We sell motion components to builders of packaging and woodworking machines, under our own label and made for us under contract. We need a servo set: one AC servo motor and the drive that runs it.

1. Volume is 20,000 sets a year. Factory cost is to stay under 280 euros a set, tooling apart.
2. Output is 1.3 kW: 8.28 N m rated at 1,500 rpm, 23.3 N m peak, 3,000 rpm at most. Supply is 200 to 240 V, one or three phases.
3. The motor fits our customers' machines: 130 mm square flange, pilot 110 h7 and 6 mm high, four M8 screws on a 145 mm circle, plain shaft 22 h6 ending 55 mm from the flange face.
4. The shaft carries 490 N radially at its middle and 196 N axially either way. Bearings last 20,000 hours at rated speed.
5. The motor reaches no more than 155 mm behind the flange face.
6. The motor meets coolant outside and gearbox oil at the shaft: IP67 with its plugs on. The drive sits in a cabinet at up to 40 °C: IP20.
7. The drive, with everything that sticks out, stays within 105 mm wide, 170 high and 220 deep. It hangs on two M5 screws set diagonally, 70 mm across and 140 high.
8. The set weighs at most 9 kg with its motor plugs.
9. Existing cables must fit: MIL-DTL-5015 shell 20 at the motor (four power contacts, seventeen encoder contacts), and a 50-pin half-pitch ribbon plug from the controller.
10. Position is known at power-up, including turns made while the power was off.
11. On an alarm the motor is braked and doesn't coast. No holding brake is needed.
12. Settings can be read and changed at the drive's front, and a charged drive warns the electrician.

The maker is a motor and drive factory with machining, presswork, winding, welding, board assembly and finishing. It has regular suppliers of castings, forgings, extrusions, mouldings, rubber, folded sheet, springs and electronics.

---

**What the shaft and the supply ask**

1. The bearing centres lie 10.5 and 82 mm behind the flange face, and the 490 N acts 27.5 mm in front of it. The front bearing therefore takes 490 × 109.5 / 71.5 = 750 N, and the rear one 260 N. The stator's fixing must hold 23.3 N m when hot.

**Getting the torque into 155 mm**

2. The rotor sits on the output shaft, with no gearing. It is 72 mm across and 44 mm long, so the rated air-gap shear is 8.28 / (2π × 0.036² × 0.044) = 23 kPa, which is reasonable without a fan on the motor.

3. Twelve teeth each carry their own coil, against ten poles. A distributed winding would stand about 25 mm out of each end of the stack. These coils and their end caps need 11 mm. The difference would take the motor from 137 to about 165 mm, past the limit.

4. The teeth are separate stacks, wound in the open and then closed into a ring. In a one-piece ring, a winding needle would have to enter a 3.4 mm slot opening and keep a lane free. Here neighbouring coils finish 0.9 mm apart. Each coil has 39 turns of 1.2 mm wire. At 9.3 A that is 8.2 A/mm², which is high and must be proved in a heat run.

5. At 3,000 rpm the line voltage generated is 8.28 / 9.3 × 314 / √3 = 161 V, or 228 V at its crest. That stays below the 280 V link of a 200 V supply, but the windings' drop and one-phase ripple have still to be subtracted.

6. Twenty neodymium blocks are buried in two rotor packs. Cogging repeats every 6° with twelve teeth and ten poles, so the packs stand 3° apart. The same sheet, turned over, gives that offset, and one die serves both packs.

**A frame that stays true and holds the stator hot**

7. Flange, barrel and front bearing hub are one A380 die casting. An extruded barrel between end plates would put the front bearing's seat and the stator's in different pieces, with only 0.6 mm of air gap, and would add a joint to seal. Iron castings would turn an estimated 1.2 kg of motor castings into 3.2 kg, and the set would pass 9 kg.

8. The frame is shrunk on the stator by 0.1 mm. Aluminium outgrows steel by 9.8 × 10⁻⁶ × 120 × 80 = 0.09 mm over 80 K, so almost all of that grip goes. Two 3 mm spring pins therefore key the stack. Each takes 23.3 / (2 × 0.0574) = 203 N in single shear, where it stands 3.16 kN, half its double-shear rating.

9. A 6205 in front locates the shaft both ways. A 6204 floats behind in a steel liner under a 90 N wave washer. With outward thrust the front bearing's equivalent load is about 0.56 × 750 + 2 × 286 = 992 N. A 14 kN rating then gives (14,000 / 992)³ = 2,800 million turns, or 31,000 hours at 1,500 rpm.

**Oil, coolant and a 0.3 mm optical gap**

10. The shaft seal's sprung lip faces the gearbox oil. O-rings of 1.5 mm cord in 1.2 mm grooves close the bracket and the encoder cover. Flat gaskets close the terminal base and both receptacles, squeezed from 0.8 to 0.65 mm.

11. An optical absolute encoder reads a glass disc across 0.3 mm. A small magnet on the hub lets a battery-fed circuit count turns. Without a battery every turn made with the power off would be lost, so a 1,000 mAh lithium cell on the drive's control board feeds that circuit through the encoder cable. The circuit may draw 20 µA at most, and the cell then lasts 1,000 / 0.02 = 50,000 hours without mains. The front bearing's outer ring is bonded so that circlip play doesn't reach the disc, and a shim chosen for each motor sets the gap.

**Losing the drive's heat in a narrow box**

12. The drive loses an estimated 110 W. Its eleven fins offer 0.054 m². In still air, at 6 W/m²K and 45 K, they would shed 15 W, and fins twice as deep would still fall far short. A 50 mm fan blows over the fins and the power board. At its free flow of 21 m³/h the air warms by about 16 K. The fins slow it, so their temperature at 40 °C must be calculated.

13. Back plate, fins, terminal bay and earth post are one die-cast chassis. An extruded heat sink would need a separate plate, bay and post, each joined and earthed. The cost aim decides for the casting.

14. Inverter, rectifier and braking transistor lie on milled pads, with the power board over them. The control board stands 42.5 mm beyond it, behind an insulating film, and carries the signal ports to the right of the front. Mains and motor plugs are on the left.

**Stopping the rotor**

15. The rotor holds about 44 J at 3,000 rpm (½ × 8.9 kg cm² × 314²). The 1,170 µF link takes only 25 J between 325 and 385 V, before any machine load is added. A 30 ohm resistor burns the rest, up to 385² / 30 = 4.9 kW, once a link is wired into the motor plug on site. Braking at 23.3 N m from 3,000 rpm returns up to 7.3 kW, so the drive must limit that torque. On an alarm a relay joins the windings through two 22 ohm resistors, which aren't in the model yet and need a place.

**Making**

- Frame, bracket, encoder cover, terminal base, chassis: A380 die castings with draft, machined where they mate and painted elsewhere.
- Shaft: C45, turned, hardened under the seal, ground.
- Stator and rotor sheets: 0.5 mm electrical steel, stamped.
- Side case and front cover: PC-ABS V0, moulded with walls of about 2 mm and radii inside. Slides form the top and bottom vents and the latch windows.
- Window and light guide: moulded polycarbonate. Keys: silicone. Lead bush: nitrile.
- Slot liners, gaskets and insulating sheet: die-cut.
- Bought: bearings, seal, magnets, wire, receptacles and plugs, code disc, lithium cell, fan, capacitors, relays and a 50 A inverter module, which covers the 26 A peak (37 A at the crest).

**Assembly and service**

1. Stack, line and wind the teeth, close the ring and solder the connection ring.
2. Shrink the hot frame over the stator. When it is cool, fit pins, front bearing and circlip.
3. Press packs, rear bearing and encoder hub on the shaft. Feed in the rotor, then fit shaft circlip and seal.
4. Bolt on the bracket. Fit encoder base, disc and board, and close the cover.
5. Fit terminal base, lead bush and earth lug. The three phase leads have loops, so the receptacle can be soldered outside.
6. In the drive, fit resistor and fan, power board, film and control board, then side case, front, earth plate and plugs.
7. For service, two notches take a blade to lift the encoder cover, and a thread in the hub draws it off the shaft. The lithium cell is soldered in, so changing it means opening the drive, and the machine must then be homed again.

**Check against the brief**

1. Volume: processes suit 20,000; line rate to be tested. Cost: not costed; parts and labour must be priced against 280 euros. The one-piece frame, the one-piece chassis and the shared sheet dies serve it.
2. Torque, speed and supply: to be tested, with the heat run.
3. Mounting faces: sizes met, 130 mm square, pilot 110 × 6, holes on 145, shaft 22 × 55 mm; h7 and h6 belong on the drawings.
4. Shaft load and life: fatigue life met by calculation, 31,000 hours against 20,000; grease life when hot is not yet known and must be worked out. The shaft's circlip groove sees 19 MPa, nearly 60 with its notch, where C45 endures about 250.
5. Length: met, 137 mm of 155.
6. IP67: not met yet. The motor's plugs and receptacles are general-duty types with no seal between them, so waterproof ones must replace them before the test. IP20 and 40 °C: to be tested.
7. Drive size: met, 91 × 150 × 198 mm with plugs and levers, within 105 × 170 × 220. The levers reach up to 6 mm past the left side. Fixing: positions met. A ramp leads a driver to the upper screw, but the lower one has no path from the front and must be set before the drive is put on it.
8. Mass: met on the estimate, 8.05 kg of 9.
9. Connectors: patterns met, four and seventeen contacts at the motor and 50 at the drive; pin assignments must be compared with the existing cables.
10. Position at power-up: to be tested, both within one turn and over turns made with the power off. The battery for the count is fitted, and lasts 50,000 hours without mains by calculation. The customers' encoder cables must carry the battery pair to the drive, which has to be checked. Unplugging that cable loses the count.
11. Braking on alarm: to be tested, once the two 22 ohm resistors have a place. Nothing holds the shaft at rest.
12. Display, keys and charge lamp: fitted; reading and changing settings is to be tested.

Two thin places need control in production. The front terminal-base screws end 0.6 mm from the stator, and the bracket's blind M4 holes keep a 1.16 mm floor.

design.py (build123d, millimetres) builds the pieces and their assembly, and ends with product, the parts list, where each made piece names the folder of its shop programs. Its other words: bodies: what moves as one, the first standing still; joins: how the copies of a body hold; joints: a tree, each at 0 in the pose drawn; cables: drawn only; order: each copy with the way it comes from, and how far; show: about six seconds of the product at work; stands: false if it is held, hung or bolted down; mounted: what a wall, door or bench holds; in_place: wound, tied or threaded where it sits; yearly: how many are made in a year; spec: the ratings, loads, sizes and flows of such a product; drives: what moves each axis; tools: tool points with their payload. Part 1 of 3:

FILE: design.py
"""AC servo motor, 1.3 kW, 130 mm frame, and its 200 V single-axis drive."""

import math

from build123d import *


# ---- Motor. Its z runs along the shaft, backward from the flange face; y points to the receptacles.
SQUARE, CORNER_D, FLANGE_T = 130, 165, 11.5
PILOT_D, PILOT_H = 110, 6  # IEC servo flange 130: pilot 110 h7
MOUNT_PCD, MOUNT_D = 145, 9  # for four M8
EDGE_BREAK = 0.4  # round the flange's face and its bolt holes
FLANGE_POCKET = ((24, 61.8), (46, 61.8), (42.5, 54), (42, 45.5), (33, 52.5), (24, 57))  # two in each corner of the face
BARREL_R, FLAT_X, RIB_X = 63.6, 27.6, (33.7, 43.1)
FRAME_END, BRACKET_RIM, BRACKET_END, COVER_SEAM, COVER_END = 84, 90, 95, 130, 137
FRAME_DRAFT = 0.6
STOCK = 0.5  # left on the castings where they are machined
COVER_ROOM = ((0, BRACKET_END - STOCK), (38.8, BRACKET_END - STOCK), (37.7, COVER_END - 3, 1.5), (0, COVER_END - 3))
BOLT_AT, BOLT_DEPTH = (sum(RIB_X) / 2, 59.6), 11.5
LUG_R, LUG_T, LUG_DEPTH = 48, 6, 7.2
COVER_R, COVER_FLANGE_R, COVER_PAD_X, COVER_BROW = 42, 46, 21.5, (29, 56)
POWER_Z, POWER_Y, SIGNAL_Z, SIGNAL_Y = 71, 84, 116.5, 59  # the receptacles' seats
MS_FLANGE, MS_PITCH, MS_THREAD, MS_FLANGE_T = 38.1, 29.4, 31.75, 2.3  # MIL-DTL-5015 shell 20, thread 1 1/4-18
MS_DEPTH = 8  # thread under each receptacle screw
GASKET_T, GASKET_FITTED, MS_GASKET = 0.8, 0.65, (39.5, 28, 3.2)
BASE_SIZE, BASE_SEAT_Y = (42, 40), 63.8
BASE_Y, BASE_SEAT_Z = BASE_SEAT_Y + GASKET_FITTED, POWER_Z - BASE_SIZE[1] / 2 - 0.5
BASE_FLOOR, BASE_ROOM_D, BASE_SCREWS, LAND_RIM = 3, 33, (10.5, 6.5), 3
FLOOR_STEP, FLOOR_STEP_Y = 0.4, 2.5  # the floor is thicker under the two front screws, so that they end short of the stator
LEAD_SLOT, LEAD_SLOT_Z, BUSH_WALL = (14, 5.5), 76.2, 0.9
EARTH_X, EARTH_BOSS_H = 11, 4.1  # the earth screw passes through the terminal base into the frame
PRY_ANGLES, PRY_NOTCH = (195, 345), (8, 3.5, 1.5)  # under the cover's flange: width, depth and height

SHAFT_D, SHAFT_OUT, CENTRE_DEPTH = 22, 55, 4.5
FRONT_BEARING, FRONT_BEARING_Z = (25, 33.6, 52, 15), 3  # 6205: bore, inner ring, outside, width
REAR_BEARING, REAR_BEARING_Z, BALL_D = (20, 28.6, 47, 14), 75, 7.9  # 6204
SEAL, SEAL_Z = (25, 40, 7), -5.7  # DIN 3760 AS; its sprung lip faces out, toward the oil of a gearbox
HUB_END, BOND = 23, 0.02  # the front bearing's seat: its end, and its play for the retaining compound
BORE_GROOVE, SHAFT_GROOVE = (55, 2.15), (23.9, 1.3)  # DIN 472 52 x 2 and DIN 471 25 x 1.2
WAVE_H, LINER_D, LINER_FLOOR, REAR_HOLE_D = 2.2, 51, 1, 36
SPIGOT_D, SPIGOT_PLAY, SPIGOT_RING_Z, SPIGOT_NOTCH = 120.4, 0.07, 82, (33, 79.8)  # the bracket in the frame; the notch's half width and floor
MOUTH_D, MOUTH_Z, MOUTH_RING_Z = 78.4, 99.5, 97.3  # the bracket in the cover
CORD, RING_GROOVE = 1.5, (1.2, 2)  # O-rings: depth and width of their grooves

TEETH, POLES, SHEET_T, SHEETS, STACK_Z = 12, 10, 0.5, 88, 26
STACK = SHEETS * SHEET_T
STACK_END = STACK_Z + STACK
SPIGOT_Z = STACK_END + 0.3  # the bracket's spigot is the stator's rear stop
STATOR_R, BORE_R, ROTOR_R, SHRINK, RELIEF = 60, 36.6, 36, 0.1, (120.6, 2)
PIN_D, PIN_L, PIN_DEPTH, PIN_R, PIN_ANGLES, PIN_Z = 3, 40, 10, 57.4, (45, 225), STACK_Z - 0.8  # two spring pins key the stator to the frame without play
TOOTH_W, YOKE_X, TIP_ROOT_X, TIP = 12.5, 52.5, 38.6, (37, 7.8)
TONGUE_R, TONGUE_AT, PEG_X, PEG_HOLE = 1, 57.3, 52.9, 2
LINING, CUFF, LINER_TIP, LINER_FLAP = 0.25, 2.5, 3.1, 15  # slot liner: thickness, how far it stands out of the stack, and its two free legs
BRIDGE_H, CHEEK_H = 4, 11.2  # tooth insulator
COIL_X, COIL_LAYERS, WIRE_D, TAIL_AT = (39, 52), 9, 1.2, (46, 7.5)  # 39 turns a tooth
RING_R, FEED_R, FEED_ANGLES, FEED_HOLE, TAIL_HOLE = (38.5, 55), 52, (60, 90, 120), 2, 1.5  # connection ring
CORE_D, PLATE_T, PLATE_R = 30, 1.5, 35
KEYWAY, STACKING_HOLES, STACKING_D = (4, 1.5), ((-22, 0), (22, 0)), 4  # width and depth in the shaft; the rotor sheets' pilot holes
MAGNET, MAGNET_X, STAGGER = (3.5, 17.5), 31.4, 3  # thickness and width; two rows
STUB_D, STUB_Z, SHAFT_END, STUB_THREAD, SHIM = 9, 96, 104, 9, (10, 16, 0.5)  # the encoder's seat; rotor and housings are gauged, and the shim is chosen to set the disc's gap
HUB_Z, HUB_FLOOR_Z, HUB_FLOOR_T, JACK_D, DISC, TRACK_R = STUB_Z + SHIM[2], 107.4, 3, 5, (17, 50, 1.1), 22
COUNT_MAGNET = (9, 14, 1.5)
ENCODER_R, ENCODER_H, POST_R, POST_ANGLES = 35, 17, 30.5, (90, 210, 330)
ENCODER_BOSS_Z, ENCODER_SOCKET_Y, LAMP_SOCKET_Y = 88, 20, -27.5
LAMP_Z, EMITTER, READER, READ_GAP = 6, (5.5, 7), (5.6, 6, 1), 0.3  # collimated lamp under the track, sensor over it
DISC_Z = BRACKET_END + ENCODER_H - READER[2] - READ_GAP - DISC[2]
BOARD_PEGS, BOARD_PEG_D = ((-31.5, 0), (31.5, 0)), 2  # they place the sensor's board on the base
BOARD_T, ENCODER_BOARD_D = 1.6, 69

POWER_PLUG_H, ELBOW_R, SADDLE_X, SADDLE_TILT, SADDLE_SCREW = 58, 22, -44.5, 35, 14.5
SIGNAL_PLUG_H, SIGNAL_PLUG_TURN = 45, -16

# ---- Drive. It lies on its back: x is its width, y its height, z its depth from the mounting face.
DRIVE_AT = (87, -152.5, 0)
WIDTH, HEIGHT, FRONT, DEPTH = 85, 150, 166, 170
SEAM_Z, STEP_Y, STEP_Z, WALL = 140, 127, 160, 2
INSIDE_R, SHUT_OFF = WALL / 2, 3  # radius between the mouldings' walls; lean of the faces on which the mould's halves shut
BACK_T, FIXINGS, FIXING_D = 4, ((7.5, 5), (77.5, 145)), 5.2  # for two M5, 70 x 140 apart; the lower one is a slot
RAMP_X, RAMP = 71, ((BACK_T, 139.5), (112, HEIGHT))  # the screwdriver's way to the upper fixing, z and y
LEDGE_H, LEDGE_Y, LEDGES = 3.5, (1.95, 4), (((6, 39), (102, 135)), ((24, 135),))  # behind the case's bottom and top wall, from z to z
FIN_H, WEB_X, PAD_X, BAY_Z = 18.5, 23, 23.5, 127.5
FIN_Z, FIN_PITCH, FINS, FIN_T, FIN_Y = 39, 8, 11, 3.2, 6.5
EARTH_CORNER = ((0, 0), (15.5, 0), (15.5, 7.8), (8.2, 18), (0, 18))
EARTH_Z, EARTH_PLATE_T, EARTH_HOLE, EARTH_SCREWS = 164, 1.5, 4.3, ((5.3, 13.3), (10.9, 5))
FAN_S, FAN_T, FAN_P, GUARD_T, FAN_AT = 50, 15, 40, 0.5, (26.5, 22.5, 67)  # the middle of its outlet face
RESISTOR_AT, RESISTOR_PITCH, LEAD_HOLE_AT = (80, 20), 95, (140.5, 14)  # braking resistor, y and z
GROMMET_D, GROMMET_PANEL = 8, 1.5
POSTS = ((26, 36), (140, 124), (136, 38.5), (26, 124))  # y and z; the last two also hold the case
POWER_X, SPACERS, FILM_T = 32.5, (30, 12), 0.5
FILM_X = POWER_X + BOARD_T + SPACERS[0]
CONTROL_X = FILM_X + FILM_T + SPACERS[1]
LIP_Z, LATCH_X, LATCH_W, LATCH_Z = 150, (38, 64), 10, (143.5, 146.8)
VENT, VENT_X, VENT_Y, VENT_ROWS = (5.4, 2), (34.7, 42.3), (7, 117), 28
WINDOW_X, WINDOW_Y, WINDOW_WALL, CHEEK_T = (42.3, 80), (120.8, 149), 1.6, 0.8
KEY, KEY_X, KEY_PITCH, KEY_Y, KEYS = (4.8, 4.3), 49, 6.25, 130.8, 5
DIGITS_AT, WINDOW_SCREWS, DISPLAY_HEADER_AT = (61.2, 138.3), ((48, 124), (74.5, 144.8)), (74.3, 133)
CHARGE_AT, CHARGE_SIZE, CHARGE_LAMP_Z = (9.3, 136.7), (4.6, 2.6), 151.3
FIELD_X, FIELD_Y = (8.5, 29.5), (20.5, 124.5)
TERMINAL_X, TERMINAL_PITCH, PLUG_TOP, LEVER_X = 15, 5.08, 21, -6.6
XA_Y, XA_WAYS, XB_Y, XB_WAYS, XC_AT = 103.3, 5, 43.8, 6, (14.6, 75.2)
X1_AT, X2_AT, X4_AT, X6_AT = (74.6, 114.5), (72.4, 103.4), (71.8, 58), (70.3, 8.7)
X4_JACKS = 47.4  # 50-pin half-pitch ribbon socket
# The sockets' shells are soldered through the control board: z from the front, y from the socket's middle, and the hole
X1_LEGS, X2_LEGS, X4_LEGS, X6_LEGS = ([(z, s * y, hole) for z in rows for s in (-1, 1)] for rows, y, hole in
                                      (((-5, -7.4), 2.1, 0.9), ((-5, -8.2), 2.8, 1), ((-12,), X4_JACKS / 2, 2.8), ((-5.5, -9.7), 2.1, 1)))
BATTERY_AT, BATTERY, BATTERY_PINS = (80, 45), (24.5, 7.7), {1: (-9, 0, 1.2), 2: (13.4, 0, 1.2)}  # for the turn count, on the control board: z and y; diameter and height

# Parts on the power board, whose x and y are the drive's y and z; pins as number: (x, y, hole)
INVERTER_AT, INVERTER_SCREWS, RECTIFIER_AT, CHOPPER_AT, MODULE_T = (62, 75), 46, (92, 107), (99, 75), 5.6
CAPACITORS_AT = ((127.5, 97), (127.5, 61.5), (115, 26))
CHARGE_RELAY_AT, BRAKE_RELAY_AT, SENSORS_AT = (103, 100), (13, 112), ((30.5, 107.2), (52.5, 107.2))
TRANSFORMER_AT, STACK_AT, FAN_SOCKET_AT, RESISTOR_SOCKET_AT = (66, 20), (40, 27), (28, 19), (140.5, 24.5)
INVERTER_PINS = {**{n: ((n - 14.5) * 1.778, -17.8, 0.8) for n in (1, 3, 7, 9, 13, 15)},
                 **{n: ((n - 14.5) * 1.778, -21.8, 0.8) for n in (4, 6, 10, 12, 16, 18, *range(20, 29))},
                 **{n: ((n - 34) * 6.6, 17.8, 2) for n in range(31, 38)}}
RECTIFIER_PINS = {n: ((n - 3) * 7.5, 16, 1.6) for n in range(1, 6)}
CHOPPER_PINS = {n: ((n - 2) * 5.45, -21, 1.4) for n in range(1, 4)}
CAPACITOR_PINS = {1: (-5, 0, 2), 2: (5, 0, 2)}
CHARGE_RELAY_PINS = {n: (s * 3.75, y, 1.3) for row, y in ((("A1", "A2"), -12.5), ((13, 23), 7.5), ((14, 24), 12.5)) for n, s in zip(row, (1, -1))}
BRAKE_RELAY_PINS = {n: (s * 3.75, y, 1.3) for row, y in ((("A1", "A2"), -12.5), ((12, 22), 2.5), ((11, 21), 7.5), ((14, 24), 12.5)) for n, s in zip(row, (1, -1))}
SENSOR_PINS = {1: (6, 5, 2), 2: (-6, 5, 2), **{n: ((n - 4) * 2, -5.5, 0.8) for n in (3, 4, 5)}}
TRANSFORMER_PINS = {1: (7.5, -8, 1), 2: (7.5, -4, 1), 3: (7.5, 1, 1), 4: (7.5, 5, 1), 5: (-7.5, -2.5, 1), 6: (-7.5, -7.5, 1)}
STACK_PINS = {n + 1: ((n // 2 - 5.5) * 2.54, (n % 2 - 0.5) * 2.54, 1) for n in range(24)}
FAN_SOCKET_PINS = {n: ((n - 2) * 2.5, 0, 1) for n in (1, 2, 3)}
RESISTOR_SOCKET_PINS = {1: (-2.5, 0, 1.4), 2: (2.5, 0, 1.4)}
LAMP_PINS = {1: (-1.27, 0, 0.9), 2: (1.27, 0, 0.9)}
LINK_PINS = {1: (-3, -19, 1.8), 2: (3, -19, 1.8)}
GATES = ("UP", "VP", "WP", "UN", "VN", "WN", "CHOP")
STACK_NETS = [net for pair in zip(("+12V", "GND", "FAN", "TACHO", "GND", "GND", "GND", GATES[6], "FAULT", "HOT", "LINK-", "LINK+"),
                                  ("+12V", "GND", "BRAKE", "CHARGE", "IW", "IU", *GATES[:6])) for net in pair]  # odd row and even row
DISPLAY_NETS = ("+5V", "GND", "+3V3", "KEYS", "DIN", "LOAD", "CLOCK")
POWER_OUTLINE = ((21.5, 8, 2), (134, 8, 2), (134, 19, 2), (145.5, 19, 2), (145.5, 156, 2), (5, 156, 2), (5, 94, 2), (23.5, 94, 1), (23.5, 42.5), (21.5, 40.5))
CONTROL_OUTLINE = ((22, 4.8, 2), (163, 4.8, 1), (163, 14, 1), (158.5, 14, 1), (158.5, 90, 1), (163, 90, 1), (163, 118, 1), (152, 118, 1), (152, 145, 2), (88, 145), (22, 138.5, 2))  # z and y of the drive

MODULE_SCREWS = [(INVERTER_AT[0] + s * INVERTER_SCREWS / 2, INVERTER_AT[1]) for s in (-1, 1)] + [RECTIFIER_AT, CHOPPER_AT]
RESISTOR_SCREWS = [(RESISTOR_AT[0] + s * RESISTOR_PITCH / 2, RESISTOR_AT[1]) for s in (-1, 1)]
MODULE_PADS = ((INVERTER_AT, 55, 32), (RECTIFIER_AT, 37, 27), ((CHOPPER_AT[0], CHOPPER_AT[1] - 5), 16, 26))
FAN_NOTCH = FAN_AT[2] - FAN_S / 2 - 1, FAN_AT[2] + FAN_S / 2 + 1
POST_THREAD, FAN_THREAD, EARTH_THREAD, DRIVER_HOLE = 6, 5.5, 8, 7
FAN_SCREWS = [(FAN_AT[0] - FAN_P / 2, FAN_AT[2] + s * FAN_P / 2) for s in (-1, 1)]  # x and z
KEYS_AT = [(KEY_X + k * KEY_PITCH, KEY_Y) for k in range(KEYS)]
CUT, KEEP = Mode.SUBTRACT, Mode.INTERSECT


# ---- Features that the pieces share
def slope(length, degrees):
    return length * math.tan(math.radians(degrees))


def polar(radius, degrees):
    return radius * math.cos(math.radians(degrees)), radius * math.sin(math.radians(degrees))


def turned_by(point, degrees):
    return polar(math.hypot(*point), math.degrees(math.atan2(point[1], point[0])) + degrees)


def corners(x, y):
    return [(-x, -y), (x, -y), (x, y), (-x, y)]


def rect(a0, a1, b0, b1, radius=0):
    return [(a0, b0, radius), (a1, b0, radius), (a1, b1, radius), (a0, b1, radius)]


def around(at, a, b, radius=0):
    return rect(at[0] - a / 2, at[0] + a / 2, at[1] - b / 2, at[1] + b / 2, radius)


def outline(points):
    """A flat face through (a, b) or (a, b, corner radius), facing +z."""
    if sum(p[0] * q[1] - q[0] * p[1] for p, q in zip(points, [*points[1:], points[0]])) < 0:
        points = points[::-1]
    spots, stops = [Vector(*p[:2]) for p in points], []
    for k, p in enumerate(points):
        here, radius = spots[k], p[2] if len(p) > 2 else 0
        back, on = (spots[k - 1] - here).normalized(), (spots[(k + 1) % len(spots)] - here).normalized()
        half = math.radians(back.get_angle(on)) / 2
        reach = radius / math.tan(half)
        stops.append((here + back * reach, here + (back + on).normalized() * (radius / math.sin(half) - radius), here + on * reach) if radius else (here,))
    edges = []
    for stop, following in zip(stops, [*stops[1:], stops[0]]):
        edges += [Edge.make_three_point_arc(*stop)] if len(stop) == 3 else []
        edges += [Edge.make_line(stop[-1], following[0])] if (stop[-1] - following[0]).length > 1e-6 else []
    return Face(Wire(edges))


def across(axis, at, way=1):
    """The plane across an axis; its own x and y are the next two axes (X: y, z; Y: z, x; Z: x, y)."""
    normal, first = {"X": ((1, 0, 0), (0, 1, 0)), "Y": ((0, 1, 0), (0, 0, 1)), "Z": ((0, 0, 1), (1, 0, 0))}[axis]
    return Plane(Vector(normal) * at, first, Vector(normal) * way)


def pull(axis, start, end, points, draft=0, mode=Mode.ADD):
    """Extrudes an outline along an axis; with draft it narrows from start to end."""
    way = 1 if end > start else -1
    face, reach = outline([(p[0], way * p[1], *p[2:]) for p in points]), Vector(0, 0, abs(end - start))
    add(across(axis, start, way).location * (Solid.extrude_taper(face, reach, draft) if draft else Solid.extrude(face, reach)), mode=mode)


def rounds(axis, start, end, spots, d, draft=0, mode=Mode.ADD):
    """Bosses, pins or holes along an axis; with draft they narrow from start to end."""
    way, length = 1 if end > start else -1, abs(end - start)
    one = Solid.make_cone(d / 2, d / 2 - slope(length, draft), length) if draft else Solid.make_cylinder(d / 2, length)
    add([across(axis, start, way).location * Pos(a, way * b) * one for a, b in spots], mode=mode)


def turn(points, mode=Mode.ADD):
    """Revolves a profile of (radius, z) about z."""
    add(Solid.revolve(Plane.XZ.location * outline(points), 360, Axis.Z), mode=mode)


def tapped(axis, start, way, spots, d, pitch, depth):
    """Blind threads: the major diameter to depth, then the core hole, 1.5 pitches on, with the drill's point."""
    core, end = (d - pitch) / 2, depth + 1.5 * pitch + 0.1
    hole = Solid.revolve(Plane.XZ.location * outline([(0, 0), (d / 2, 0), (d / 2, depth), (core, depth), (core, end), (0, end + slope(core, 31))]), 360, Axis.Z)
    add([across(axis, start, way).location * Pos(a, way * b) * hole for a, b in spots], mode=CUT)


def level_face(builder, z):
    """The largest flat face at that height."""
    return builder.faces().filter_by(Plane.XY).filter_by_position(Axis.Z, z - 0.1, z + 0.1).sort_by(SortBy.AREA)[-1]


def knurl(start, end, d, teeth, axis="Z", at=(0, 0)):
    ridges = [polar(d / 2 - 0.45 * (k % 2), k * 180 / teeth) for k in range(2 * teeth)]
    pull(axis, start, end, [(at[0] + a, at[1] + b) for a, b in ridges])


def legs(pins, start, end):
    """The soldered pins of a part that stands on a board."""
    for hole in {p[2] for p in pins.values()}:
        rounds("Z", start, end, [p[:2] for p in pins.values() if p[2] == hole], hole - 0.2)


def terminal_pins(ways):
    """The staggered pins of a power header, from its middle and from the drive's front."""
    return {k + 1: (((ways - 1) / 2 - k) * TERMINAL_PITCH, -15.5 - 6 * (k % 2), 1.6) for k in range(ways)}


MIDDLE = [(0, 0)]
BOLTS = [turned_by(BOLT_AT, 90 * k) for k in range(4)]
MOUNTS = [polar(MOUNT_PCD / 2, 45 + 90 * k) for k in range(4)]
PINS = [polar(PIN_R, a) for a in PIN_ANGLES]
LUGS = [polar(LUG_R, 45 + 90 * k) for k in range(4)]
ENCODER_POSTS = [polar(POST_R, a) for a in POST_ANGLES]
MS_HOLES = corners(MS_PITCH / 2, MS_PITCH / 2)
BASE_THREADS = [*corners(*BASE_SCREWS), (EARTH_X, 0)]
TOOTH_ANGLES = [(k + 0.5) * 360 / TEETH for k in range(TEETH)]
LINER_END = REAR_BEARING_Z + REAR_BEARING[3] + WAVE_H + LINER_FLOOR
POWER_PARTS = [(INVERTER_AT, INVERTER_PINS), (RECTIFIER_AT, RECTIFIER_PINS), (CHOPPER_AT, CHOPPER_PINS), *[(at, CAPACITOR_PINS) for at in CAPACITORS_AT],
               (CHARGE_RELAY_AT, CHARGE_RELAY_PINS), (BRAKE_RELAY_AT, BRAKE_RELAY_PINS), *[(at, SENSOR_PINS) for at in SENSORS_AT], (TRANSFORMER_AT, TRANSFORMER_PINS),
               (STACK_AT, STACK_PINS), (FAN_SOCKET_AT, FAN_SOCKET_PINS), (RESISTOR_SOCKET_AT, RESISTOR_SOCKET_PINS), ((CHARGE_AT[1], CHARGE_LAMP_Z), LAMP_PINS),
               ((XA_Y, FRONT), terminal_pins(XA_WAYS)), ((XB_Y, FRONT), terminal_pins(XB_WAYS)), ((XC_AT[1], FRONT), LINK_PINS)]


# ---- Motor housings. With machined=False each gives its raw die casting.
def barrel_section(z, full_ribs=False):
    """The frame across its barrel: four flats, eight bolt ribs with a groove beside each, and the corner reliefs."""
    side, inset = SQUARE / 2 - slope(z, FRAME_DRAFT), slope(z - FLANGE_T, FRAME_DRAFT)
    near, far = RIB_X if full_ribs else (RIB_X[0] + inset, RIB_X[1] - inset)  # the frame's ribs narrow by 1.5 with the die's draft
    rib = [(near, 45), (far - 4.6, 45), (far, side - 5.5), (far, side), (near, side)]  # the necks are thinned for the die
    flat = [(0, 45), (FLAT_X - inset - 10, 45), (FLAT_X - inset, side - 2), (FLAT_X - inset, side), (0, side)]
    with BuildSketch() as section:
        Circle(BARREL_R - inset)
        with PolarLocations(0, 4):
            add([outline([(hand * x, y) for x, y in part]) for part in (flat, rib) for hand in (1, -1)])
        fillet(section.vertices(), 0.9)
    return Pos(0, 0, z) * section.face()


def frame_profiles():
    """Radius and z of what is turned on the frame: flange and pilot, seal bore, bearing bore, stator bore."""
    pilot, seal, bearing, seat, spigot = PILOT_D / 2, SEAL[1] / 2, (FRONT_BEARING[2] + BOND) / 2, STATOR_R - SHRINK / 2, SPIGOT_D / 2
    seal_end = SEAL_Z + SEAL[2]
    return ([(pilot - 0.8, -PILOT_H), (pilot, 0.8 - PILOT_H), (pilot, 0, 0.5), (CORNER_D / 2 + 1, 0)],
            [(seal + 0.4, -PILOT_H), (seal, 1 - PILOT_H), (seal, seal_end, 0.5), (18.5, seal_end), (18.5, 2.3)],
            [(bearing + 0.8, HUB_END), (bearing, HUB_END - 0.8), (bearing, FRONT_BEARING_Z, 0.5), (22.5, FRONT_BEARING_Z), (22.5, 2.3, 0.5), (17.5, 2.3)],
            [(spigot + 0.5, FRAME_END), (spigot, FRAME_END - 1.2), (spigot, STACK_END + 0.8), (seat, STACK_END), (seat, STACK_Z), (seat - 2, STACK_Z)])


def make_frame(machined=True):
    pilot_r, face, rear, bearing_end = PILOT_D / 2, -PILOT_H - STOCK, FRAME_END + STOCK, FRONT_BEARING_Z + FRONT_BEARING[3]
    with BuildPart() as frame:
        with BuildSketch(Plane.XY.offset(-STOCK)):
            Rectangle(SQUARE + 2 * slope(STOCK, FRAME_DRAFT), SQUARE + 2 * slope(STOCK, FRAME_DRAFT))
            Circle(CORNER_D / 2, mode=KEEP)
        extrude(amount=FLANGE_T + STOCK, taper=FRAME_DRAFT)
        extrude(barrel_section(FLANGE_T), amount=rear - FLANGE_T, taper=FRAME_DRAFT)
        turn([(0, -STOCK), (pilot_r + 0.7, -STOCK), (pilot_r + 0.4, face), (0, face)])
        turn([(25, face), (25.5, -1.5, 1.5), (50, -1.5, 1.5), (50.5, face)], CUT)  # lightening between pilot and hub
        turn([(0, face), (19.6, face), (19.2, 0.8, 0.8), (18, 0.8), (18.1, 2.8), (22, 2.8), (22.1, 3.5), (24.9, 3.5, 0.8), (25.6, HUB_END), (30.3, HUB_END, 1),
              (31.1, 3.5, 2), (58.7, 3.5, 2), (59.75, rear), (0, rear)], CUT)  # cored room and bearing hub
        with PolarLocations(0, 8, 22.5):
            pull("Z", 3, 11.5, rect(29, 60, -1.9, 1.9), 3)  # ribs
        with PolarLocations(PIN_R, 2, PIN_ANGLES[0]):
            pull("Z", 3, PIN_Z, [(-3.5, -3.6, 3), (3, -3.6), (3, 3.6), (-3.5, 3.6, 3)], 1)  # lugs for the stator's pins
        with PolarLocations(0, 4):
            for hand in (1, -1):
                pull("Z", -STOCK, 7, [(hand * x, y, 1.6) for x, y in FLANGE_POCKET], 4, CUT)
        rounds("Z", FLANGE_T, -STOCK, MOUNTS, MOUNT_D - 0.6, 2.8, CUT)
        rounds("Z", rear, rear - 10, BOLTS, 3.8, 3, CUT)
        if machined:
            flange, seal, bearing, stator = frame_profiles()
            turn([(0, face), (flange[-1][0], face), *flange[::-1], *seal, (0, seal[-1][1])], CUT)
            turn([(0, rear), (flange[-1][0], rear), (flange[-1][0], FRAME_END), *stator, (bearing[0][0], STACK_Z), *bearing, (0, bearing[-1][1])], CUT)
            rounds("Z", bearing_end, bearing_end + BORE_GROOVE[1], MIDDLE, BORE_GROOVE[0], mode=CUT)
            rounds("Z", STACK_Z, STACK_Z + RELIEF[1], MIDDLE, RELIEF[0], mode=CUT)
            rounds("Z", 0, FLANGE_T, MOUNTS, MOUNT_D, mode=CUT)
            rounds("Z", 0, 2 * EDGE_BREAK, MOUNTS, MOUNT_D + 2 * EDGE_BREAK, 45, CUT)
            chamfer(level_face(frame, 0).outer_wire().edges(), EDGE_BREAK)
            tapped("Z", FRAME_END, -1, BOLTS, 5, 0.8, BOLT_DEPTH)
            with Locations(*PINS):
                turn([(0, PIN_Z), (PIN_D / 2, PIN_Z), (PIN_D / 2, PIN_Z - PIN_DEPTH), (0, PIN_Z - PIN_DEPTH - slope(PIN_D / 2, 31))], CUT)
            pull("Y", BASE_SEAT_Y, 70, rect(BASE_SEAT_Z, rear, -FLAT_X - 1, FLAT_X + 1), mode=CUT)  # seat of the terminal base
            pull("Y", 55, 70, around((LEAD_SLOT_Z, 0), *LEAD_SLOT[::-1], LEAD_SLOT[1] / 2), mode=CUT)
            rounds("Y", 55, 70, [(POWER_Z + z, x) for x, z in BASE_THREADS], 3, mode=CUT)
    return frame.part


def bracket_profiles():
    """Radius and z of what is turned on the bracket: the frame's spigot, the liner's bore, the cover's spigot, the encoder's seat."""
    spigot, liner, mouth, hole, far = (SPIGOT_D - SPIGOT_PLAY) / 2, LINER_D / 2, MOUTH_D / 2 - 0.02, REAR_HOLE_D / 2, CORNER_D / 2 - 4
    return ([(spigot - 0.7, SPIGOT_Z), (spigot, SPIGOT_Z + 1.7), (spigot, FRAME_END, 0.5), (far, FRAME_END)],
            [(liner + 0.6, REAR_BEARING_Z), (liner, REAR_BEARING_Z + 1), (liner, LINER_END, 0.5), (hole, LINER_END), (hole, BRACKET_END + 1)],
            [(mouth - 0.4, MOUTH_Z), (mouth, MOUTH_Z - 0.4), (mouth, BRACKET_END, 0.5), (LUG_R + 8, BRACKET_END)],
            [(ENCODER_R + 1, MOUTH_Z), (ENCODER_R + 1, BRACKET_END, 0.5), (hole - 1, BRACKET_END)])


def make_rear_bracket(machined=True):
    front, back, spigot_r, low, top = FRAME_END - STOCK, BRACKET_END + STOCK, SPIGOT_D / 2, SPIGOT_Z - 1, MOUTH_Z + STOCK
    with BuildPart() as bracket:
        extrude(barrel_section(front, True), amount=BRACKET_RIM - front, taper=2)
        rounds("Z", BRACKET_RIM, back, MIDDLE, 2 * COVER_FLANGE_R, 3)
        rounds("Z", BRACKET_RIM, back, LUGS, 11.5, 3)
        turn([(0, back), (39.8, back), (39.5, top), (0, top)])  # spigot for the cover
        turn([(0, front), (spigot_r + 0.7, front), (spigot_r + 0.4, SPIGOT_Z - STOCK), (0, SPIGOT_Z - STOCK)])  # spigot for the frame
        turn([(0, low), (57.5, low), (56.5, 87, 1.5), (42.7, 87, 1), (42.3, 92, 1.5), (0, 92)], CUT)
        pull("Z", low, SPIGOT_NOTCH[1], rect(-SPIGOT_NOTCH[0], SPIGOT_NOTCH[0], 40, 70), 3, CUT)  # the phase leads leave here
        turn([(0, 93), (30.2, 93), (29.5, REAR_BEARING_Z), (0, REAR_BEARING_Z)])  # bearing hub
        turn([(0, low), (25.3, low), (24.5, LINER_END - STOCK, 0.8), (17.6, LINER_END - STOCK), (17.3, back), (35.2, back), (35.6, top), (0, top)], CUT)
        with PolarLocations(0, 6, 0):
            pull("Z", 93, 86, rect(28, 44, -1.8, 1.8), 4)  # ribs
        rounds("Z", 92.5, 84.5, LUGS, 9.5, 4)
        rounds("Z", 93, ENCODER_BOSS_Z, ENCODER_POSTS, 7.4, 4)
        rounds("Z", BRACKET_RIM, front, BOLTS, 5.1, 4, CUT)
        rounds("Z", back, back - 7, LUGS, 3.1, 3.5, CUT)
        if machined:
            spigot, liner, mouth, seat = bracket_profiles()
            turn([(0, low), (spigot[-1][0], low), *spigot[::-1], (50, SPIGOT_Z), (50, REAR_BEARING_Z), *liner, (0, liner[-1][1])], CUT)
            turn([(0, top), (mouth[-1][0], top), *mouth[::-1], *seat, (0, BRACKET_END)], CUT)
            for d, z in ((SPIGOT_D, SPIGOT_RING_Z), (MOUTH_D, MOUTH_RING_Z)):
                turn(around((d / 2, z), 2 * RING_GROOVE[0], RING_GROOVE[1]), CUT)
            rounds("Z", BRACKET_RIM, front, BOLTS, 5.5, mode=CUT)
            tapped("Z", BRACKET_END, -1, LUGS, 4, 0.7, LUG_DEPTH)
            rounds("Z", BRACKET_END, ENCODER_BOSS_Z - 1, ENCODER_POSTS, 3, mode=CUT)
    return bracket.part


def liner_profile():
    """Radius and z of the liner's outside and inside, each from its mouth."""
    outer, inner, hole, length = LINER_D / 2 + 0.03, REAR_BEARING[2] / 2 + 0.02, REAR_HOLE_D / 2, LINER_END - REAR_BEARING_Z
    return ([(outer - 0.3, 0), (outer, 0.3), (outer, length - 1.2), (outer - 0.6, length)],
            [(inner + 0.5, 0), (inner, 0.5), (inner, length - LINER_FLOOR, 0.5), (hole, length - LINER_FLOOR), (hole, length)])


def make_bearing_liner():
    """Steel cup in which the rear bearing floats; pressing it in takes up half of the bore's 0.04 of play"""
    outside, inside = liner_profile()
    with BuildPart() as liner:
        turn(outside + inside[::-1])
    return liner.part


COVER_MOUTH = [(MOUTH_D / 2 + 0.5, BRACKET_END), (MOUTH_D / 2, BRACKET_END + 0.5), (MOUTH_D / 2, MOUTH_Z + 0.9, 0.5), (MOUTH_D / 2 - 2, MOUTH_Z + 0.9)]


def cover_bore(mode):
    """The cored way from the encoder to its receptacle"""
    rounds("Y", SIGNAL_Y + 30, 33, [(SIGNAL_Z, 0)], BASE_ROOM_D + 0.9, 1.9, mode)


def pry_notches(mode):
    """A blade in these lifts the cover off its O-ring"""
    width, depth, height = PRY_NOTCH
    for a in PRY_ANGLES:
        pull("Z", BRACKET_END - STOCK, BRACKET_END + height, [turned_by(p[:2], a) for p in around((COVER_FLANGE_R, 0), 2 * depth, width)], 5, mode)


def make_encoder_cover(machined=True):
    front, lug, top = BRACKET_END - STOCK, BRACKET_END + LUG_T, SIGNAL_Y + STOCK
    screws = [(SIGNAL_Z + z, x) for x, z in MS_HOLES]
    with BuildPart() as cover:
        with BuildSketch(Plane.XY.offset(front)) as flange:
            Circle(COVER_FLANGE_R)
            with Locations(*LUGS):
                Circle(5.5)
            Rectangle(2 * COVER_BROW[0], COVER_BROW[1], align=(Align.CENTER, Align.MIN))
            fillet(flange.vertices(), 1.2)
        extrude(amount=lug - front, taper=2)
        step = COVER_R - slope(COVER_SEAM - lug, 1)
        turn([(0, front), (COVER_R + 1, front), (COVER_R + 1, lug), (COVER_R, lug + 1), (step, COVER_SEAM), (step - 0.4, COVER_SEAM), (step - 0.6, COVER_END, 2.5), (0, COVER_END)])
        pull("Z", front, COVER_END, rect(-COVER_PAD_X - 0.4, COVER_PAD_X + 0.4, 30, top + 0.6, 1.6), 1)  # pedestal of the receptacle
        turn(COVER_ROOM, CUT)
        cover_bore(CUT)
        rounds("Y", top + 1, top - 7.5, screws, 2.5, 1, CUT)
        for start, end in ((front, front + 7.5), (COVER_END, COVER_END - 7)):
            rounds("Z", start, end, [(s * 15.3, 43.5) for s in (-1, 1)], 6, 3.5, CUT)  # cored corners
        rounds("Z", front, lug, LUGS, 4.1, 4, CUT)
        pry_notches(CUT)
        if machined:
            turn([(0, front), (70, front), (70, BRACKET_END), *COVER_MOUTH, (0, COVER_MOUTH[-1][1])], CUT)
            pull("Y", SIGNAL_Y, 70, rect(90, 140, -30, 30), mode=CUT)
            rounds("Z", front, lug, LUGS, 4.5, mode=CUT)
            tapped("Y", SIGNAL_Y, -1, screws, 3, 0.5, MS_DEPTH)
    return cover.part


def base_land(rim):
    return around((0, 0), 2 * (BASE_SCREWS[0] + rim), 2 * (BASE_SCREWS[1] + rim), rim - 0.5)


def make_terminal_base(machined=True):
    height, land, earth = POWER_Y - BASE_Y, -GASKET_FITTED - STOCK, [(EARTH_X, 0)]
    with BuildPart() as base:
        pull("Z", 0, height, around((0, 0), *BASE_SIZE, 4.5), 1.3)
        pull("Z", 0, land, base_land(LAND_RIM), 8)  # bears on the frame under the screws, bare metal on bare metal, and sets the gasket's squeeze
        turn([(0, BASE_FLOOR), (BASE_ROOM_D / 2 - 0.65, BASE_FLOOR, 0.8), (BASE_ROOM_D / 2, height), (0, height)], CUT)
        pull("Z", 1, BASE_FLOOR + FLOOR_STEP, rect(-BASE_ROOM_D / 2, BASE_ROOM_D / 2, FLOOR_STEP_Y, BASE_ROOM_D / 2), 5)
        rounds("Z", 0, 7.5, [(math.copysign(16, x), math.copysign(15.2, y)) for x, y in MS_HOLES], 5, 3.5, CUT)  # cored corners
        rounds("Z", height, height - 7, MS_HOLES, 2.5, 1, CUT)
        rounds("Z", 1, EARTH_BOSS_H + STOCK, earth, 7.2, 5)
        pull("Z", BASE_FLOOR, land, around((0, POWER_Z - LEAD_SLOT_Z), LEAD_SLOT[0] + 0.8, LEAD_SLOT[1] + 0.8, 2.6), 5.5, CUT)
        rounds("Z", BASE_FLOOR + FLOOR_STEP, land, corners(*BASE_SCREWS), 4.1, 5.5, CUT)
        if machined:
            tapped("Z", height, -1, MS_HOLES, 3, 0.5, MS_DEPTH)
            pull("Z", land, -GASKET_FITTED, around((0, 0), *BASE_SIZE), mode=CUT)
            rounds("Z", EARTH_BOSS_H, EARTH_BOSS_H + STOCK, earth, 9, mode=CUT)  # spot face under the lug
            rounds("Z", land, EARTH_BOSS_H, earth, 3.4, mode=CUT)
    return base.part


def make_lead_bush():
    """Lines the slot through which the phase leads leave the frame; it hangs by its flange at z = 0, and two barbs catch under the wall"""
    (length, width), reach = LEAD_SLOT, BASE_Y + BASE_FLOOR - SPIGOT_D / 2
    with BuildPart() as bush:
        pull("Z", -reach, 0, around((0, 0), length, width, width / 2))
        pull("Z", 0, 1, around((0, 0), length + 1.5, width + 2, width / 2 + 1))
        pull("Z", -reach, 1, around((0, 0), length - 2 * BUSH_WALL, width - 2 * BUSH_WALL, width / 2 - BUSH_WALL), mode=CUT)
        barb = [(width / 2 - BUSH_WALL, -reach), (width / 2, -reach), (width / 2, -reach - 0.2), (width / 2 + 0.5, -reach - 0.2), (width / 2 - 0.3, -reach - 1.5), (width / 2 - BUSH_WALL, -reach - 1.5)]
        for hand in (1, -1):
            pull("X", -3, 3, [(hand * y, z) for y, z in barb])
    return bush.part


BASE_GASKET = rect(-BASE_SIZE[0] / 2, BASE_SIZE[0] / 2, POWER_Z - FRAME_END, BASE_SIZE[1] / 2, 4.5)
BASE_GASKET_OPENING = base_land(LAND_RIM + 0.4)


def make_base_gasket():
    with BuildPart() as gasket:
        pull("Z", 0, GASKET_T, BASE_GASKET)
        pull("Z", 0, GASKET_T, BASE_GASKET_OPENING, mode=CUT)
    return gasket.part


def make_receptacle_gasket():
    side, opening, hole = MS_GASKET
    with BuildPart() as gasket:
        with BuildSketch():
            RectangleRounded(side, side, 4.5)
            Circle(opening / 2, mode=CUT)
            with Locations(*MS_HOLES):
                Circle(hole / 2, mode=CUT)
        extrude(amount=GASKET_T)
    return gasket.part


# ---- Stator and rotor
def make_stator_sheet():
    """One tooth's lamination: a tongue on one edge lies in the groove of the next; on two of the teeth, the notch in the back takes a pin of the frame.
    The hole takes the stacking fixture's rod, and then the insulators' pegs."""
    half = 180 / TEETH
    bore_x = math.sqrt(BORE_R**2 - TIP[1] ** 2)
    side = [(bore_x, TIP[1]), TIP, (TIP_ROOT_X, TOOTH_W / 2), (YOKE_X, TOOTH_W / 2), (YOKE_X, slope(YOKE_X, half)), polar(STATOR_R, half)]
    other = [(x, -y) for x, y in side]
    with BuildPart() as sheet:
        with BuildSketch():
            with BuildLine():
                Polyline(*side)
                ThreePointArc(side[-1], (STATOR_R, 0), other[-1])
                Polyline(*other)
                ThreePointArc(side[0], (BORE_R, 0), other[0])
            make_face()
            with Locations(polar(TONGUE_AT, half)):
                Circle(TONGUE_R)
            with Locations(polar(TONGUE_AT, -half)):
                Circle(TONGUE_R, mode=CUT)
            with Locations((STATOR_R, 0)):
                SlotCenterToCenter(2 * (STATOR_R - PIN_R), PIN_D, mode=CUT)
            with Locations((PEG_X, 0)):
                Circle(PEG_HOLE / 2, mode=CUT)
        extrude(amount=SHEET_T)
    return sheet.part


def liner_legs():
    """The slot liner's outer face: the corners from the tooth's tip, along its flank and the yoke, and back between two coils."""
    root, yoke = Vector(TIP_ROOT_X, TOOTH_W / 2), Vector(YOKE_X, slope(YOKE_X, 180 / TEETH) - 0.05)
    return [root + (Vector(*TIP) - root).normalized() * LINER_TIP, root, Vector(YOKE_X, TOOTH_W / 2), yoke, yoke - Vector(*polar(LINER_FLAP, 180 / TEETH))]


def make_slot_liner():
    """One sheet of film wraps a coil's side for the stack's whole length, and stands out at both ends."""
    outer = liner_legs()
    inward = [Vector(-(b - a).Y, (b - a).X).normalized() for a, b in zip(outer, outer[1:])]
    inner = [p + (a + b) * LINING / (1 + a.dot(b)) for p, a, b in zip(outer, [inward[0], *inward], [*inward, inward[-1]])]
    bent = [0, 1, 1, 1, 0]
    with BuildPart() as liner:
        pull("Z", -STACK / 2 - CUFF, STACK / 2 + CUFF, [(p.X, p.Y, 2 * LINING * k) for p, k in zip(outer, bent)] + [(p.X, p.Y, LINING * k) for p, k in zip(inner[::-1], bent)])
    return liner.part


def make_tooth_insulator():
    """End cap of a tooth: it lies on the stack at z = 0, between the cuffs of the two slot liners, and carries the coil's end turns."""
    side, back = TOOTH_W / 2, YOKE_X + 1.4
    with BuildPart() as insulator:
        pull("X", TIP_ROOT_X - 0.5, YOKE_X + 0.5, [(-side, 0), (side, 0), (side, BRIDGE_H, BRIDGE_H - CUFF), (-side, BRIDGE_H, BRIDGE_H - CUFF)])
        pull("Z", 0, 7.5, [(TIP[0], -TIP[1]), (TIP_ROOT_X, -side), (TIP_ROOT_X, side), TIP], 0.6)  # inner cheek
        with BuildPart():  # outer cheek, which carries the connection ring
            pull("Y", -14, 14, [(0, YOKE_X), (CHEEK_H, YOKE_X + 0.12), (CHEEK_H, back - 0.12), (0, back)])
            pull("X", YOKE_X, back, [(-13.5, 0), (13.5, 0), (13.3, 4), (8.5, CHEEK_H), (-8.5, CHEEK_H), (-13.3, 4)], mode=KEEP)
        pull("Z", 0, CUFF, rect(TIP_ROOT_X + 0.3, YOKE_X - 1.3, 1.5 - side, side - 1.5, 0.8), 2, CUT)
        rounds("Z", 0, -2, [(PEG_X, 0)], PEG_HOLE - 0.1, 1)
    return insulator.part


def make_coil():
    """Layers of turns about the tooth's middle; the two ends rise through the connection ring."""
    wide, long, corner, pitch = TOOTH_W + 2 * LINING, STACK + 2 * BRIDGE_H, BRIDGE_H - CUFF, (COIL_X[1] - COIL_X[0]) / COIL_LAYERS
    with BuildPart() as coil:
        for k in range(COIL_LAYERS):
            x = COIL_X[0] + k * pitch
            build = slope(x, 180 / TEETH) - 0.45 - wide / 2
            pull("X", x, x + pitch, around((0, 0), wide + 2 * build, long + 2 * build, corner + build))
        rounds("Z", STACK / 2, STACK / 2 + CHEEK_H + BOARD_T + 0.8, [(TAIL_AT[0], s * TAIL_AT[1]) for s in (-1, 1)], WIRE_D)
        pull("X", 30, 60, around((0, 0), wide, long, corner), mode=CUT)
    return coil.part


def coil_ends():
    return [[turned_by((TAIL_AT[0], s * TAIL_AT[1]), a) for s in (-1, 1)] for a in TOOTH_ANGLES]


def make_connection_ring():
    with BuildPart() as ring:
        turn(rect(*RING_R, 0, BOARD_T))
        rounds("Z", 0, BOARD_T, [end for coil in coil_ends() for end in coil], TAIL_HOLE, mode=CUT)
        rounds("Z", 0, BOARD_T, [polar(FEED_R, a) for a in FEED_ANGLES], FEED_HOLE, mode=CUT)
    return ring.part


def shaft_profile(grind=0):
    """Radius and z from the output end to the encoder's; grind is the stock on the journals."""
    out, front, rear = SHAFT_D / 2 + grind, FRONT_BEARING[0] / 2 + 0.005 + grind, REAR_BEARING[0] / 2 + 0.005 + grind
    core, stub, groove, collar = CORE_D / 2 + 0.03, STUB_D / 2 + 0.01 + grind, FRONT_BEARING_Z - SHAFT_GROOVE[1], STACK_Z - PLATE_T
    front_end, rear_end, core_end = FRONT_BEARING_Z + FRONT_BEARING[3], REAR_BEARING_Z + REAR_BEARING[3], STACK_END + PLATE_T
    return [(out - 1, -SHAFT_OUT), (out, 1 - SHAFT_OUT), (out, -9), (front - 1.1, -9), (front, -6.5), (front, groove), (SHAFT_GROOVE[0] / 2, groove), (SHAFT_GROOVE[0] / 2, FRONT_BEARING_Z),
            (front, FRONT_BEARING_Z), (front, front_end), (15.5, front_end), (15.5, front_end + 3), (17, front_end + 4.5), (17, collar), (core, collar), (core, core_end - 0.3),
            (core - 0.5, core_end + 0.5), (13, core_end + 0.5), (13, REAR_BEARING_Z), (rear, REAR_BEARING_Z), (rear, rear_end), (rear - 0.5, rear_end + 1), (7, rear_end + 1), (7, STUB_Z),
            (stub, STUB_Z), (stub, SHAFT_END - 0.6), (stub - 0.3, SHAFT_END)]


KEYWAY_OUTLINE = [(STACK_Z - 1.4, -KEYWAY[0] / 2, 1.6), (REAR_BEARING_Z, -KEYWAY[0] / 2), (REAR_BEARING_Z, KEYWAY[0] / 2), (STACK_Z - 1.4, KEYWAY[0] / 2, 1.6)]  # z and x


def make_shaft():
    centre = slope(CENTRE_DEPTH, 30)
    with BuildPart() as shaft:
        turn([(0, CENTRE_DEPTH - SHAFT_OUT), (centre, -SHAFT_OUT), *shaft_profile(), (centre, SHAFT_END), (0, SHAFT_END - CENTRE_DEPTH)])  # 60 degree centres; the core's seat is knurled
        tapped("Z", SHAFT_END, -1, MIDDLE, 4, 0.7, STUB_THREAD)
        pull("Y", CORE_D / 2 - KEYWAY[1], CORE_D, KEYWAY_OUTLINE, mode=CUT)  # clocks the two packs of the core
    return shaft.part


def magnet_pocket():
    """A magnet's pocket, with a flux barrier at each end."""
    inner, outer, half = MAGNET_X - MAGNET[0] / 2 - 0.04, MAGNET_X + MAGNET[0] / 2 + 0.04, MAGNET[1] / 2 + 0.04
    side = [(inner, half), (outer - 1, half + 1), (outer + 0.6, half + 1), (outer + 0.8, half), (outer, half - 0.6)]
    return side + [(x, -y) for x, y in side[::-1]]


POLE_ANGLES = [STAGGER / 2 + k * 360 / POLES for k in range(POLES)]


def make_rotor_sheet():
    """The pockets stand half the stagger off the key in the bore, so that the second pack, turned over, stands the whole of it off the first."""
    with BuildPart() as sheet:
        turn(rect(CORE_D / 2, ROTOR_R, 0, SHEET_T))
        pull("Z", 0, SHEET_T, around((0, CORE_D / 2), KEYWAY[0] - 0.1, 2 * (KEYWAY[1] - 0.2)))
        rounds("Z", 0, SHEET_T, STACKING_HOLES, STACKING_D, mode=CUT)
        with PolarLocations(0, POLES, POLE_ANGLES[0]):
            pull("Z", 0, SHEET_T, magnet_pocket(), mode=CUT)
    return sheet.part


def make_magnet():
    with BuildPart() as magnet:
        pull("Z", 0, STACK / 2, around((0, 0), *MAGNET, 0.3))
    return magnet.part


def make_balance_plate():
    with BuildPart() as plate:
        turn(rect(CORE_D / 2, PLATE_R, 0, PLATE_T))
    return plate.part


# ---- Encoder
def hub_profile():
    """Radius and z of the hub's outside, from the shim, and of its inside. The floor is tapped M5, for the screw that pushes the hub off again."""
    floor, disc = HUB_FLOOR_Z - HUB_Z, DISC_Z - HUB_Z
    top, seat, recess, under = disc + COUNT_MAGNET[2], DISC[0] / 2 - 0.03, COUNT_MAGNET[1] / 2 + 0.03, floor - HUB_FLOOR_T
    outside = [(7.2, 0), (7.5, 0.3), (7.5, disc - 1.5, 0.2), (12, disc - 1.5), (12, disc), (seat, disc), (seat, top - 0.3), (seat - 0.3, top)]
    inside = [(recess, top), (recess, disc, 0.2), (4, disc), (4, floor, 0.2), (JACK_D / 2, floor), (JACK_D / 2, under), (STUB_D / 2, under, 0.2), (STUB_D / 2, 0.3), (STUB_D / 2 + 0.3, 0)]
    return outside, inside


def make_encoder_hub():
    outside, inside = hub_profile()
    with BuildPart() as hub:
        turn(outside + inside)
    return hub.part


def make_code_disc():
    with BuildPart() as disc:
        turn(rect(DISC[0] / 2, DISC[1] / 2, 0, DISC[2]))
        with PolarLocations(TRACK_R, 64):
            pull("Z", DISC[2] - 0.1, DISC[2], around((0, 0), 3, 1), mode=CUT)  # the coarsest track
    return disc.part


def make_count_magnet():
    with BuildPart() as magnet:
        turn(rect(COUNT_MAGNET[0] / 2, COUNT_MAGNET[1] / 2, 0, COUNT_MAGNET[2]))
    return magnet.part


def make_encoder_base():
    pilot, lamp = REAR_HOLE_D / 2 - 0.05, [(0, -TRACK_R)]
    with BuildPart() as base:
        turn([(pilot - 1.8, -2), (pilot - 0.4, -2), (pilot, -1.4), (pilot, 0), (ENCODER_R, 0), (ENCODER_R - 0.3, ENCODER_H), (ENCODER_R - 1.7, ENCODER_H), (ENCODER_R - 2, 2, 0.8), (pilot - 1.8, 2)])
        rounds("Z", 1, ENCODER_H, ENCODER_POSTS, 7, 0.6)
        rounds("Z", ENCODER_H, 0, ENCODER_POSTS, 3.6, 0.6, CUT)
        rounds("Z", 1, LAMP_Z + 4, lamp, EMITTER[0] + 3.2, 1)  # holder of the lamp
        rounds("Z", LAMP_Z + 4, LAMP_Z, lamp, EMITTER[0] + 0.1, 0.5, CUT)
        rounds("Z", LAMP_Z, 2, lamp, 4, 0.6, CUT)
        pull("Z", ENCODER_H, 2.5, rect(-1.4, 1.4, -ENCODER_R - 1, -TRACK_R), 1, CUT)  # the lamp's leads leave through the holder and the wall
        for x, y in BOARD_PEGS:
            pull("Z", 1, ENCODER_H, around((x + math.copysign(0.5, x), y), 4.6, 3, 1), 0.6)
        rounds("Z", ENCODER_H, ENCODER_H + BOARD_T + 0.4, BOARD_PEGS, BOARD_PEG_D)
    return base.part

def make_emitter():
    """A point source behind a lens, in a barrel."""
    with BuildPart() as emitter:
        turn([(0, 0), (EMITTER[0] / 2, 0), (EMITTER[0] / 2, EMITTER[1] - 1), (EMITTER[0] / 2 - 0.4, EMITTER[1] - 1), (EMITTER[0] / 2 - 1.4, EMITTER[1], 3), (0, EMITTER[1])])
        rounds("Z", 0, -2.5, [p[:2] for p in LAMP_PINS.values()], 0.5)
    return emitter.part


def make_encoder_sensor():
    """It hangs under the board; the index grating lies in its face."""
    with BuildPart() as sensor:
        pull("Z", -READER[2], 0, around((0, 0), *READER[:2]))
    return sensor.part


def make_lamp():
    with BuildPart() as lamp:
        turn([(0, 0), (1.9, 0), (1.9, 1), (1.5, 1), (1.5, 5.2, 1.45), (0, 5.2)])
        rounds("Z", 0, -3, [p[:2] for p in LAMP_PINS.values()], 0.5)
    return lamp.part


def make_encoder_board():
    with BuildPart() as board:
        rounds("Z", 0, BOARD_T, MIDDLE, ENCODER_BOARD_D)
        rounds("Z", 0, BOARD_T, ENCODER_POSTS, 3.2, mode=CUT)
        rounds("Z", 0, BOARD_T, BOARD_PEGS, BOARD_PEG_D + 0.05, mode=CUT)
    return board.part


def make_lead_socket(length, width, height, pins=None):
    """A keyed board socket with its plug in it."""
    with BuildPart() as socket:
        pull("Z", 0, height - 2, around((0, 0), length, width))
        pull("Z", height - 2, height, around((0, 0), length - 1.2, width - 1.2))
        pull("Z", 1.5, height - 1, around((0, width / 2), length / 3, 1.6))
        if pins:
            legs(pins, 0, -BOARD_T - 1)
    return socket.part


# ---- Receptacles and plugs, MIL-DTL-5015 shell 20. z = 0 is the underside of the receptacle's flange; cables leave toward -x.
POWER_CONTACTS = corners(4, 4)
SIGNAL_CONTACTS = [polar(8.6, k * 360 / 11) for k in range(11)] + [polar(4, k * 60) for k in range(6)]


def make_receptacle(contacts, pin_d):
    with BuildPart() as receptacle:
        pull("Z", 0, MS_FLANGE_T, around((0, 0), MS_FLANGE, MS_FLANGE, 4))
        turn([(0, -6), (13, -6), (13, 0), (MS_THREAD / 2, 0), (MS_THREAD / 2, 20.3), (MS_THREAD / 2 - 0.7, 21), (13.5, 21), (13.5, 6), (0, 6)])
        rounds("Z", 0, MS_FLANGE_T, MS_HOLES, 3.2, mode=CUT)
        rounds("Z", -9, 16, contacts, pin_d)
    return receptacle.part


def make_coupling_ring():
    with BuildPart() as ring:
        turn([(0, 6), (17.3, 6), (17.8, 6.5), (17.8, 24.5), (17.3, 25), (0, 25)])
        knurl(9, 21, 37.3, 72)
        turn([(0, 6), (MS_THREAD / 2, 6), (MS_THREAD / 2, 23), (13.6, 23), (13.6, 25), (0, 25)], CUT)
    return ring.part


def plug_barrel(contacts, pin_d, top):
    """The part of a plug that enters the receptacle, with its socket contacts."""
    turn([(0, 6.5), (13.4, 6.5), (13.4, 21), (15.7, 21), (15.7, 23), (13.5, 23), (13.5, top), (10.5, top), (10.5, 24), (0, 24)])
    rounds("Z", 6.5, 17, contacts, pin_d, mode=CUT)


def make_power_elbow():
    start = POWER_PLUG_H - ELBOW_R
    with BuildPart() as elbow:
        with BuildSketch(Plane.XY.offset(start)):
            Circle(13.5)
            with Locations(polar(13.3, 55), polar(13.3, -55), polar(13.1, 0)):
                Circle(0.7)  # two ribs and the seam
            Circle(10.5, mode=CUT)
        revolve(axis=Axis((-ELBOW_R, 0, start), (0, -1, 0)), revolution_arc=90)
        plug_barrel(POWER_CONTACTS, 2.4, start)
        knurl(25.3, 29.5, 35.5, 72)
        turn([(0, 29.5), (17, 29.5), (17, 30.5), (15.5, 30.5), (15.5, 33), (14.5, 34), (0, 34)])
        rounds("Z", 24, start, MIDDLE, 21, mode=CUT)
        rounds("X", -ELBOW_R, SADDLE_X + 10, [(0, POWER_PLUG_H)], 27)
        rounds("X", -ELBOW_R, SADDLE_X + 10, [(0, POWER_PLUG_H)], 21, mode=CUT)
    return elbow.part


def make_cable_clamp():
    """MS3057-12A clamp nut; z runs along the cable, from the middle of the saddles toward the elbow."""
    with BuildPart() as clamp:
        turn([(0, 4.5), (16.4, 4.5), (17.2, 5.3), (17.2, 7.3), (16, 7.3), (16, 19.5, 1), (0, 19.5)])
        with PolarLocations(15.6, 6, 8):
            pull("Z", 7, 18, around((0, 0), 2.6, 3.4, 0.6))
        turn([(0, 4.5), (11, 4.5), (11, 10), (13.5, 10), (13.5, 19.5), (0, 19.5)], CUT)
    return clamp.part


def make_saddle():
    with BuildPart() as saddle:
        with BuildSketch(Plane.XY.offset(-4.5)):
            Circle(15)
            Rectangle(40, 18.5, align=(Align.CENTER, Align.MIN), mode=KEEP)
        extrude(amount=9)
        pull("Y", 0, 7, around((0, 0), 9, 2 * SADDLE_SCREW + 9.4, 4.4))
        rounds("Y", 7, 20, [(0, s * SADDLE_SCREW) for s in (-1, 1)], 8.6, mode=CUT)
        rounds("Y", 0, 7, [(0, s * SADDLE_SCREW) for s in (-1, 1)], 4, mode=CUT)
        pull("Z", -5, 5, rect(-20, 20, -1, 1), mode=CUT)
        rounds("Z", -5, 5, MIDDLE, 21.6, mode=CUT)
    return saddle.part


def make_cable_sleeve():
    with BuildPart() as sleeve:
        turn([(7, 9), (11, 9), (11, -12, 20), (9.6, -27, 30), (9.2, -50), (7, -50)])
    return sleeve.part


def make_signal_barrel():
    with BuildPart() as barrel:
        plug_barrel(SIGNAL_CONTACTS, 1.6, 31)
        turn([(12, 25.3), (17.5, 25.3), (17.5, 27.5, 0.6), (15, 27.5), (15, 31, 0.6), (12, 31)])
    return barrel.part


def make_signal_elbow():
    axis = [(0, SIGNAL_PLUG_H)]
    with BuildPart() as elbow:
        with BuildLine():
            way = FilletPolyline((0, 0, 31), (0, 0, SIGNAL_PLUG_H), (-31, 0, SIGNAL_PLUG_H), radius=13)
        with BuildSketch(Plane.XY.offset(31)):
            Circle(12.3)
            Circle(10, mode=CUT)
        sweep(path=way)
        rounds("X", -26.5, -31, axis, 31)
        rounds("X", -26.5, -31, axis, 20, mode=CUT)
    return elbow.part


def make_signal_clamp():
    """Knurled clamp nut with its saddle; z runs along the cable, away from the elbow."""
    with BuildPart() as clamp:
        turn([(0, 0), (14.5, 0), (14.5, 0.6), (15.4, 0.6), (15.4, 17, 1.5), (0, 17)])
        with BuildSketch(Plane.XY.offset(4.5)):
            with PolarLocations(0, 3, -24):
                with PolarLocations(15.4, 15, 0, 60):
                    Rectangle(0.7, 0.7, rotation=45)
        extrude(amount=10)
        pull("Z", 17, 25, [(-5, -13, 2), (5, -13, 2), (11, -5, 5), (11, 5, 5), (5, 13, 2), (-5, 13, 2), (-11, 5, 5), (-11, -5, 5)])
        pull("Z", 17.5, 25, around((0, 0), 30, 1.2), mode=CUT)
        rounds("Y", -16.5, 12, [(21, -6.5)], 3)  # the saddle's screws
        rounds("Y", -16.5, -12, [(21, -6.5)], 5.5)
        rounds("Y", -12.5, 13, [(21, 6.5)], 3)
        turn([(0, 0), (10, 0), (10, 14), (3.3, 14), (3.3, 25), (0, 25)], CUT)
    return clamp.part


# ---- Drive housings
def fin_channel(start=0, mode=CUT):
    """The room between back plate and front bay in which the fins stand; it is open at the top and the bottom."""
    flare = slope(-start, 2.2)
    pull("X", start, FIN_H, rect(-60, HEIGHT + 60, BACK_T - 0.6 - flare, BAY_Z + flare), 2.2, mode)
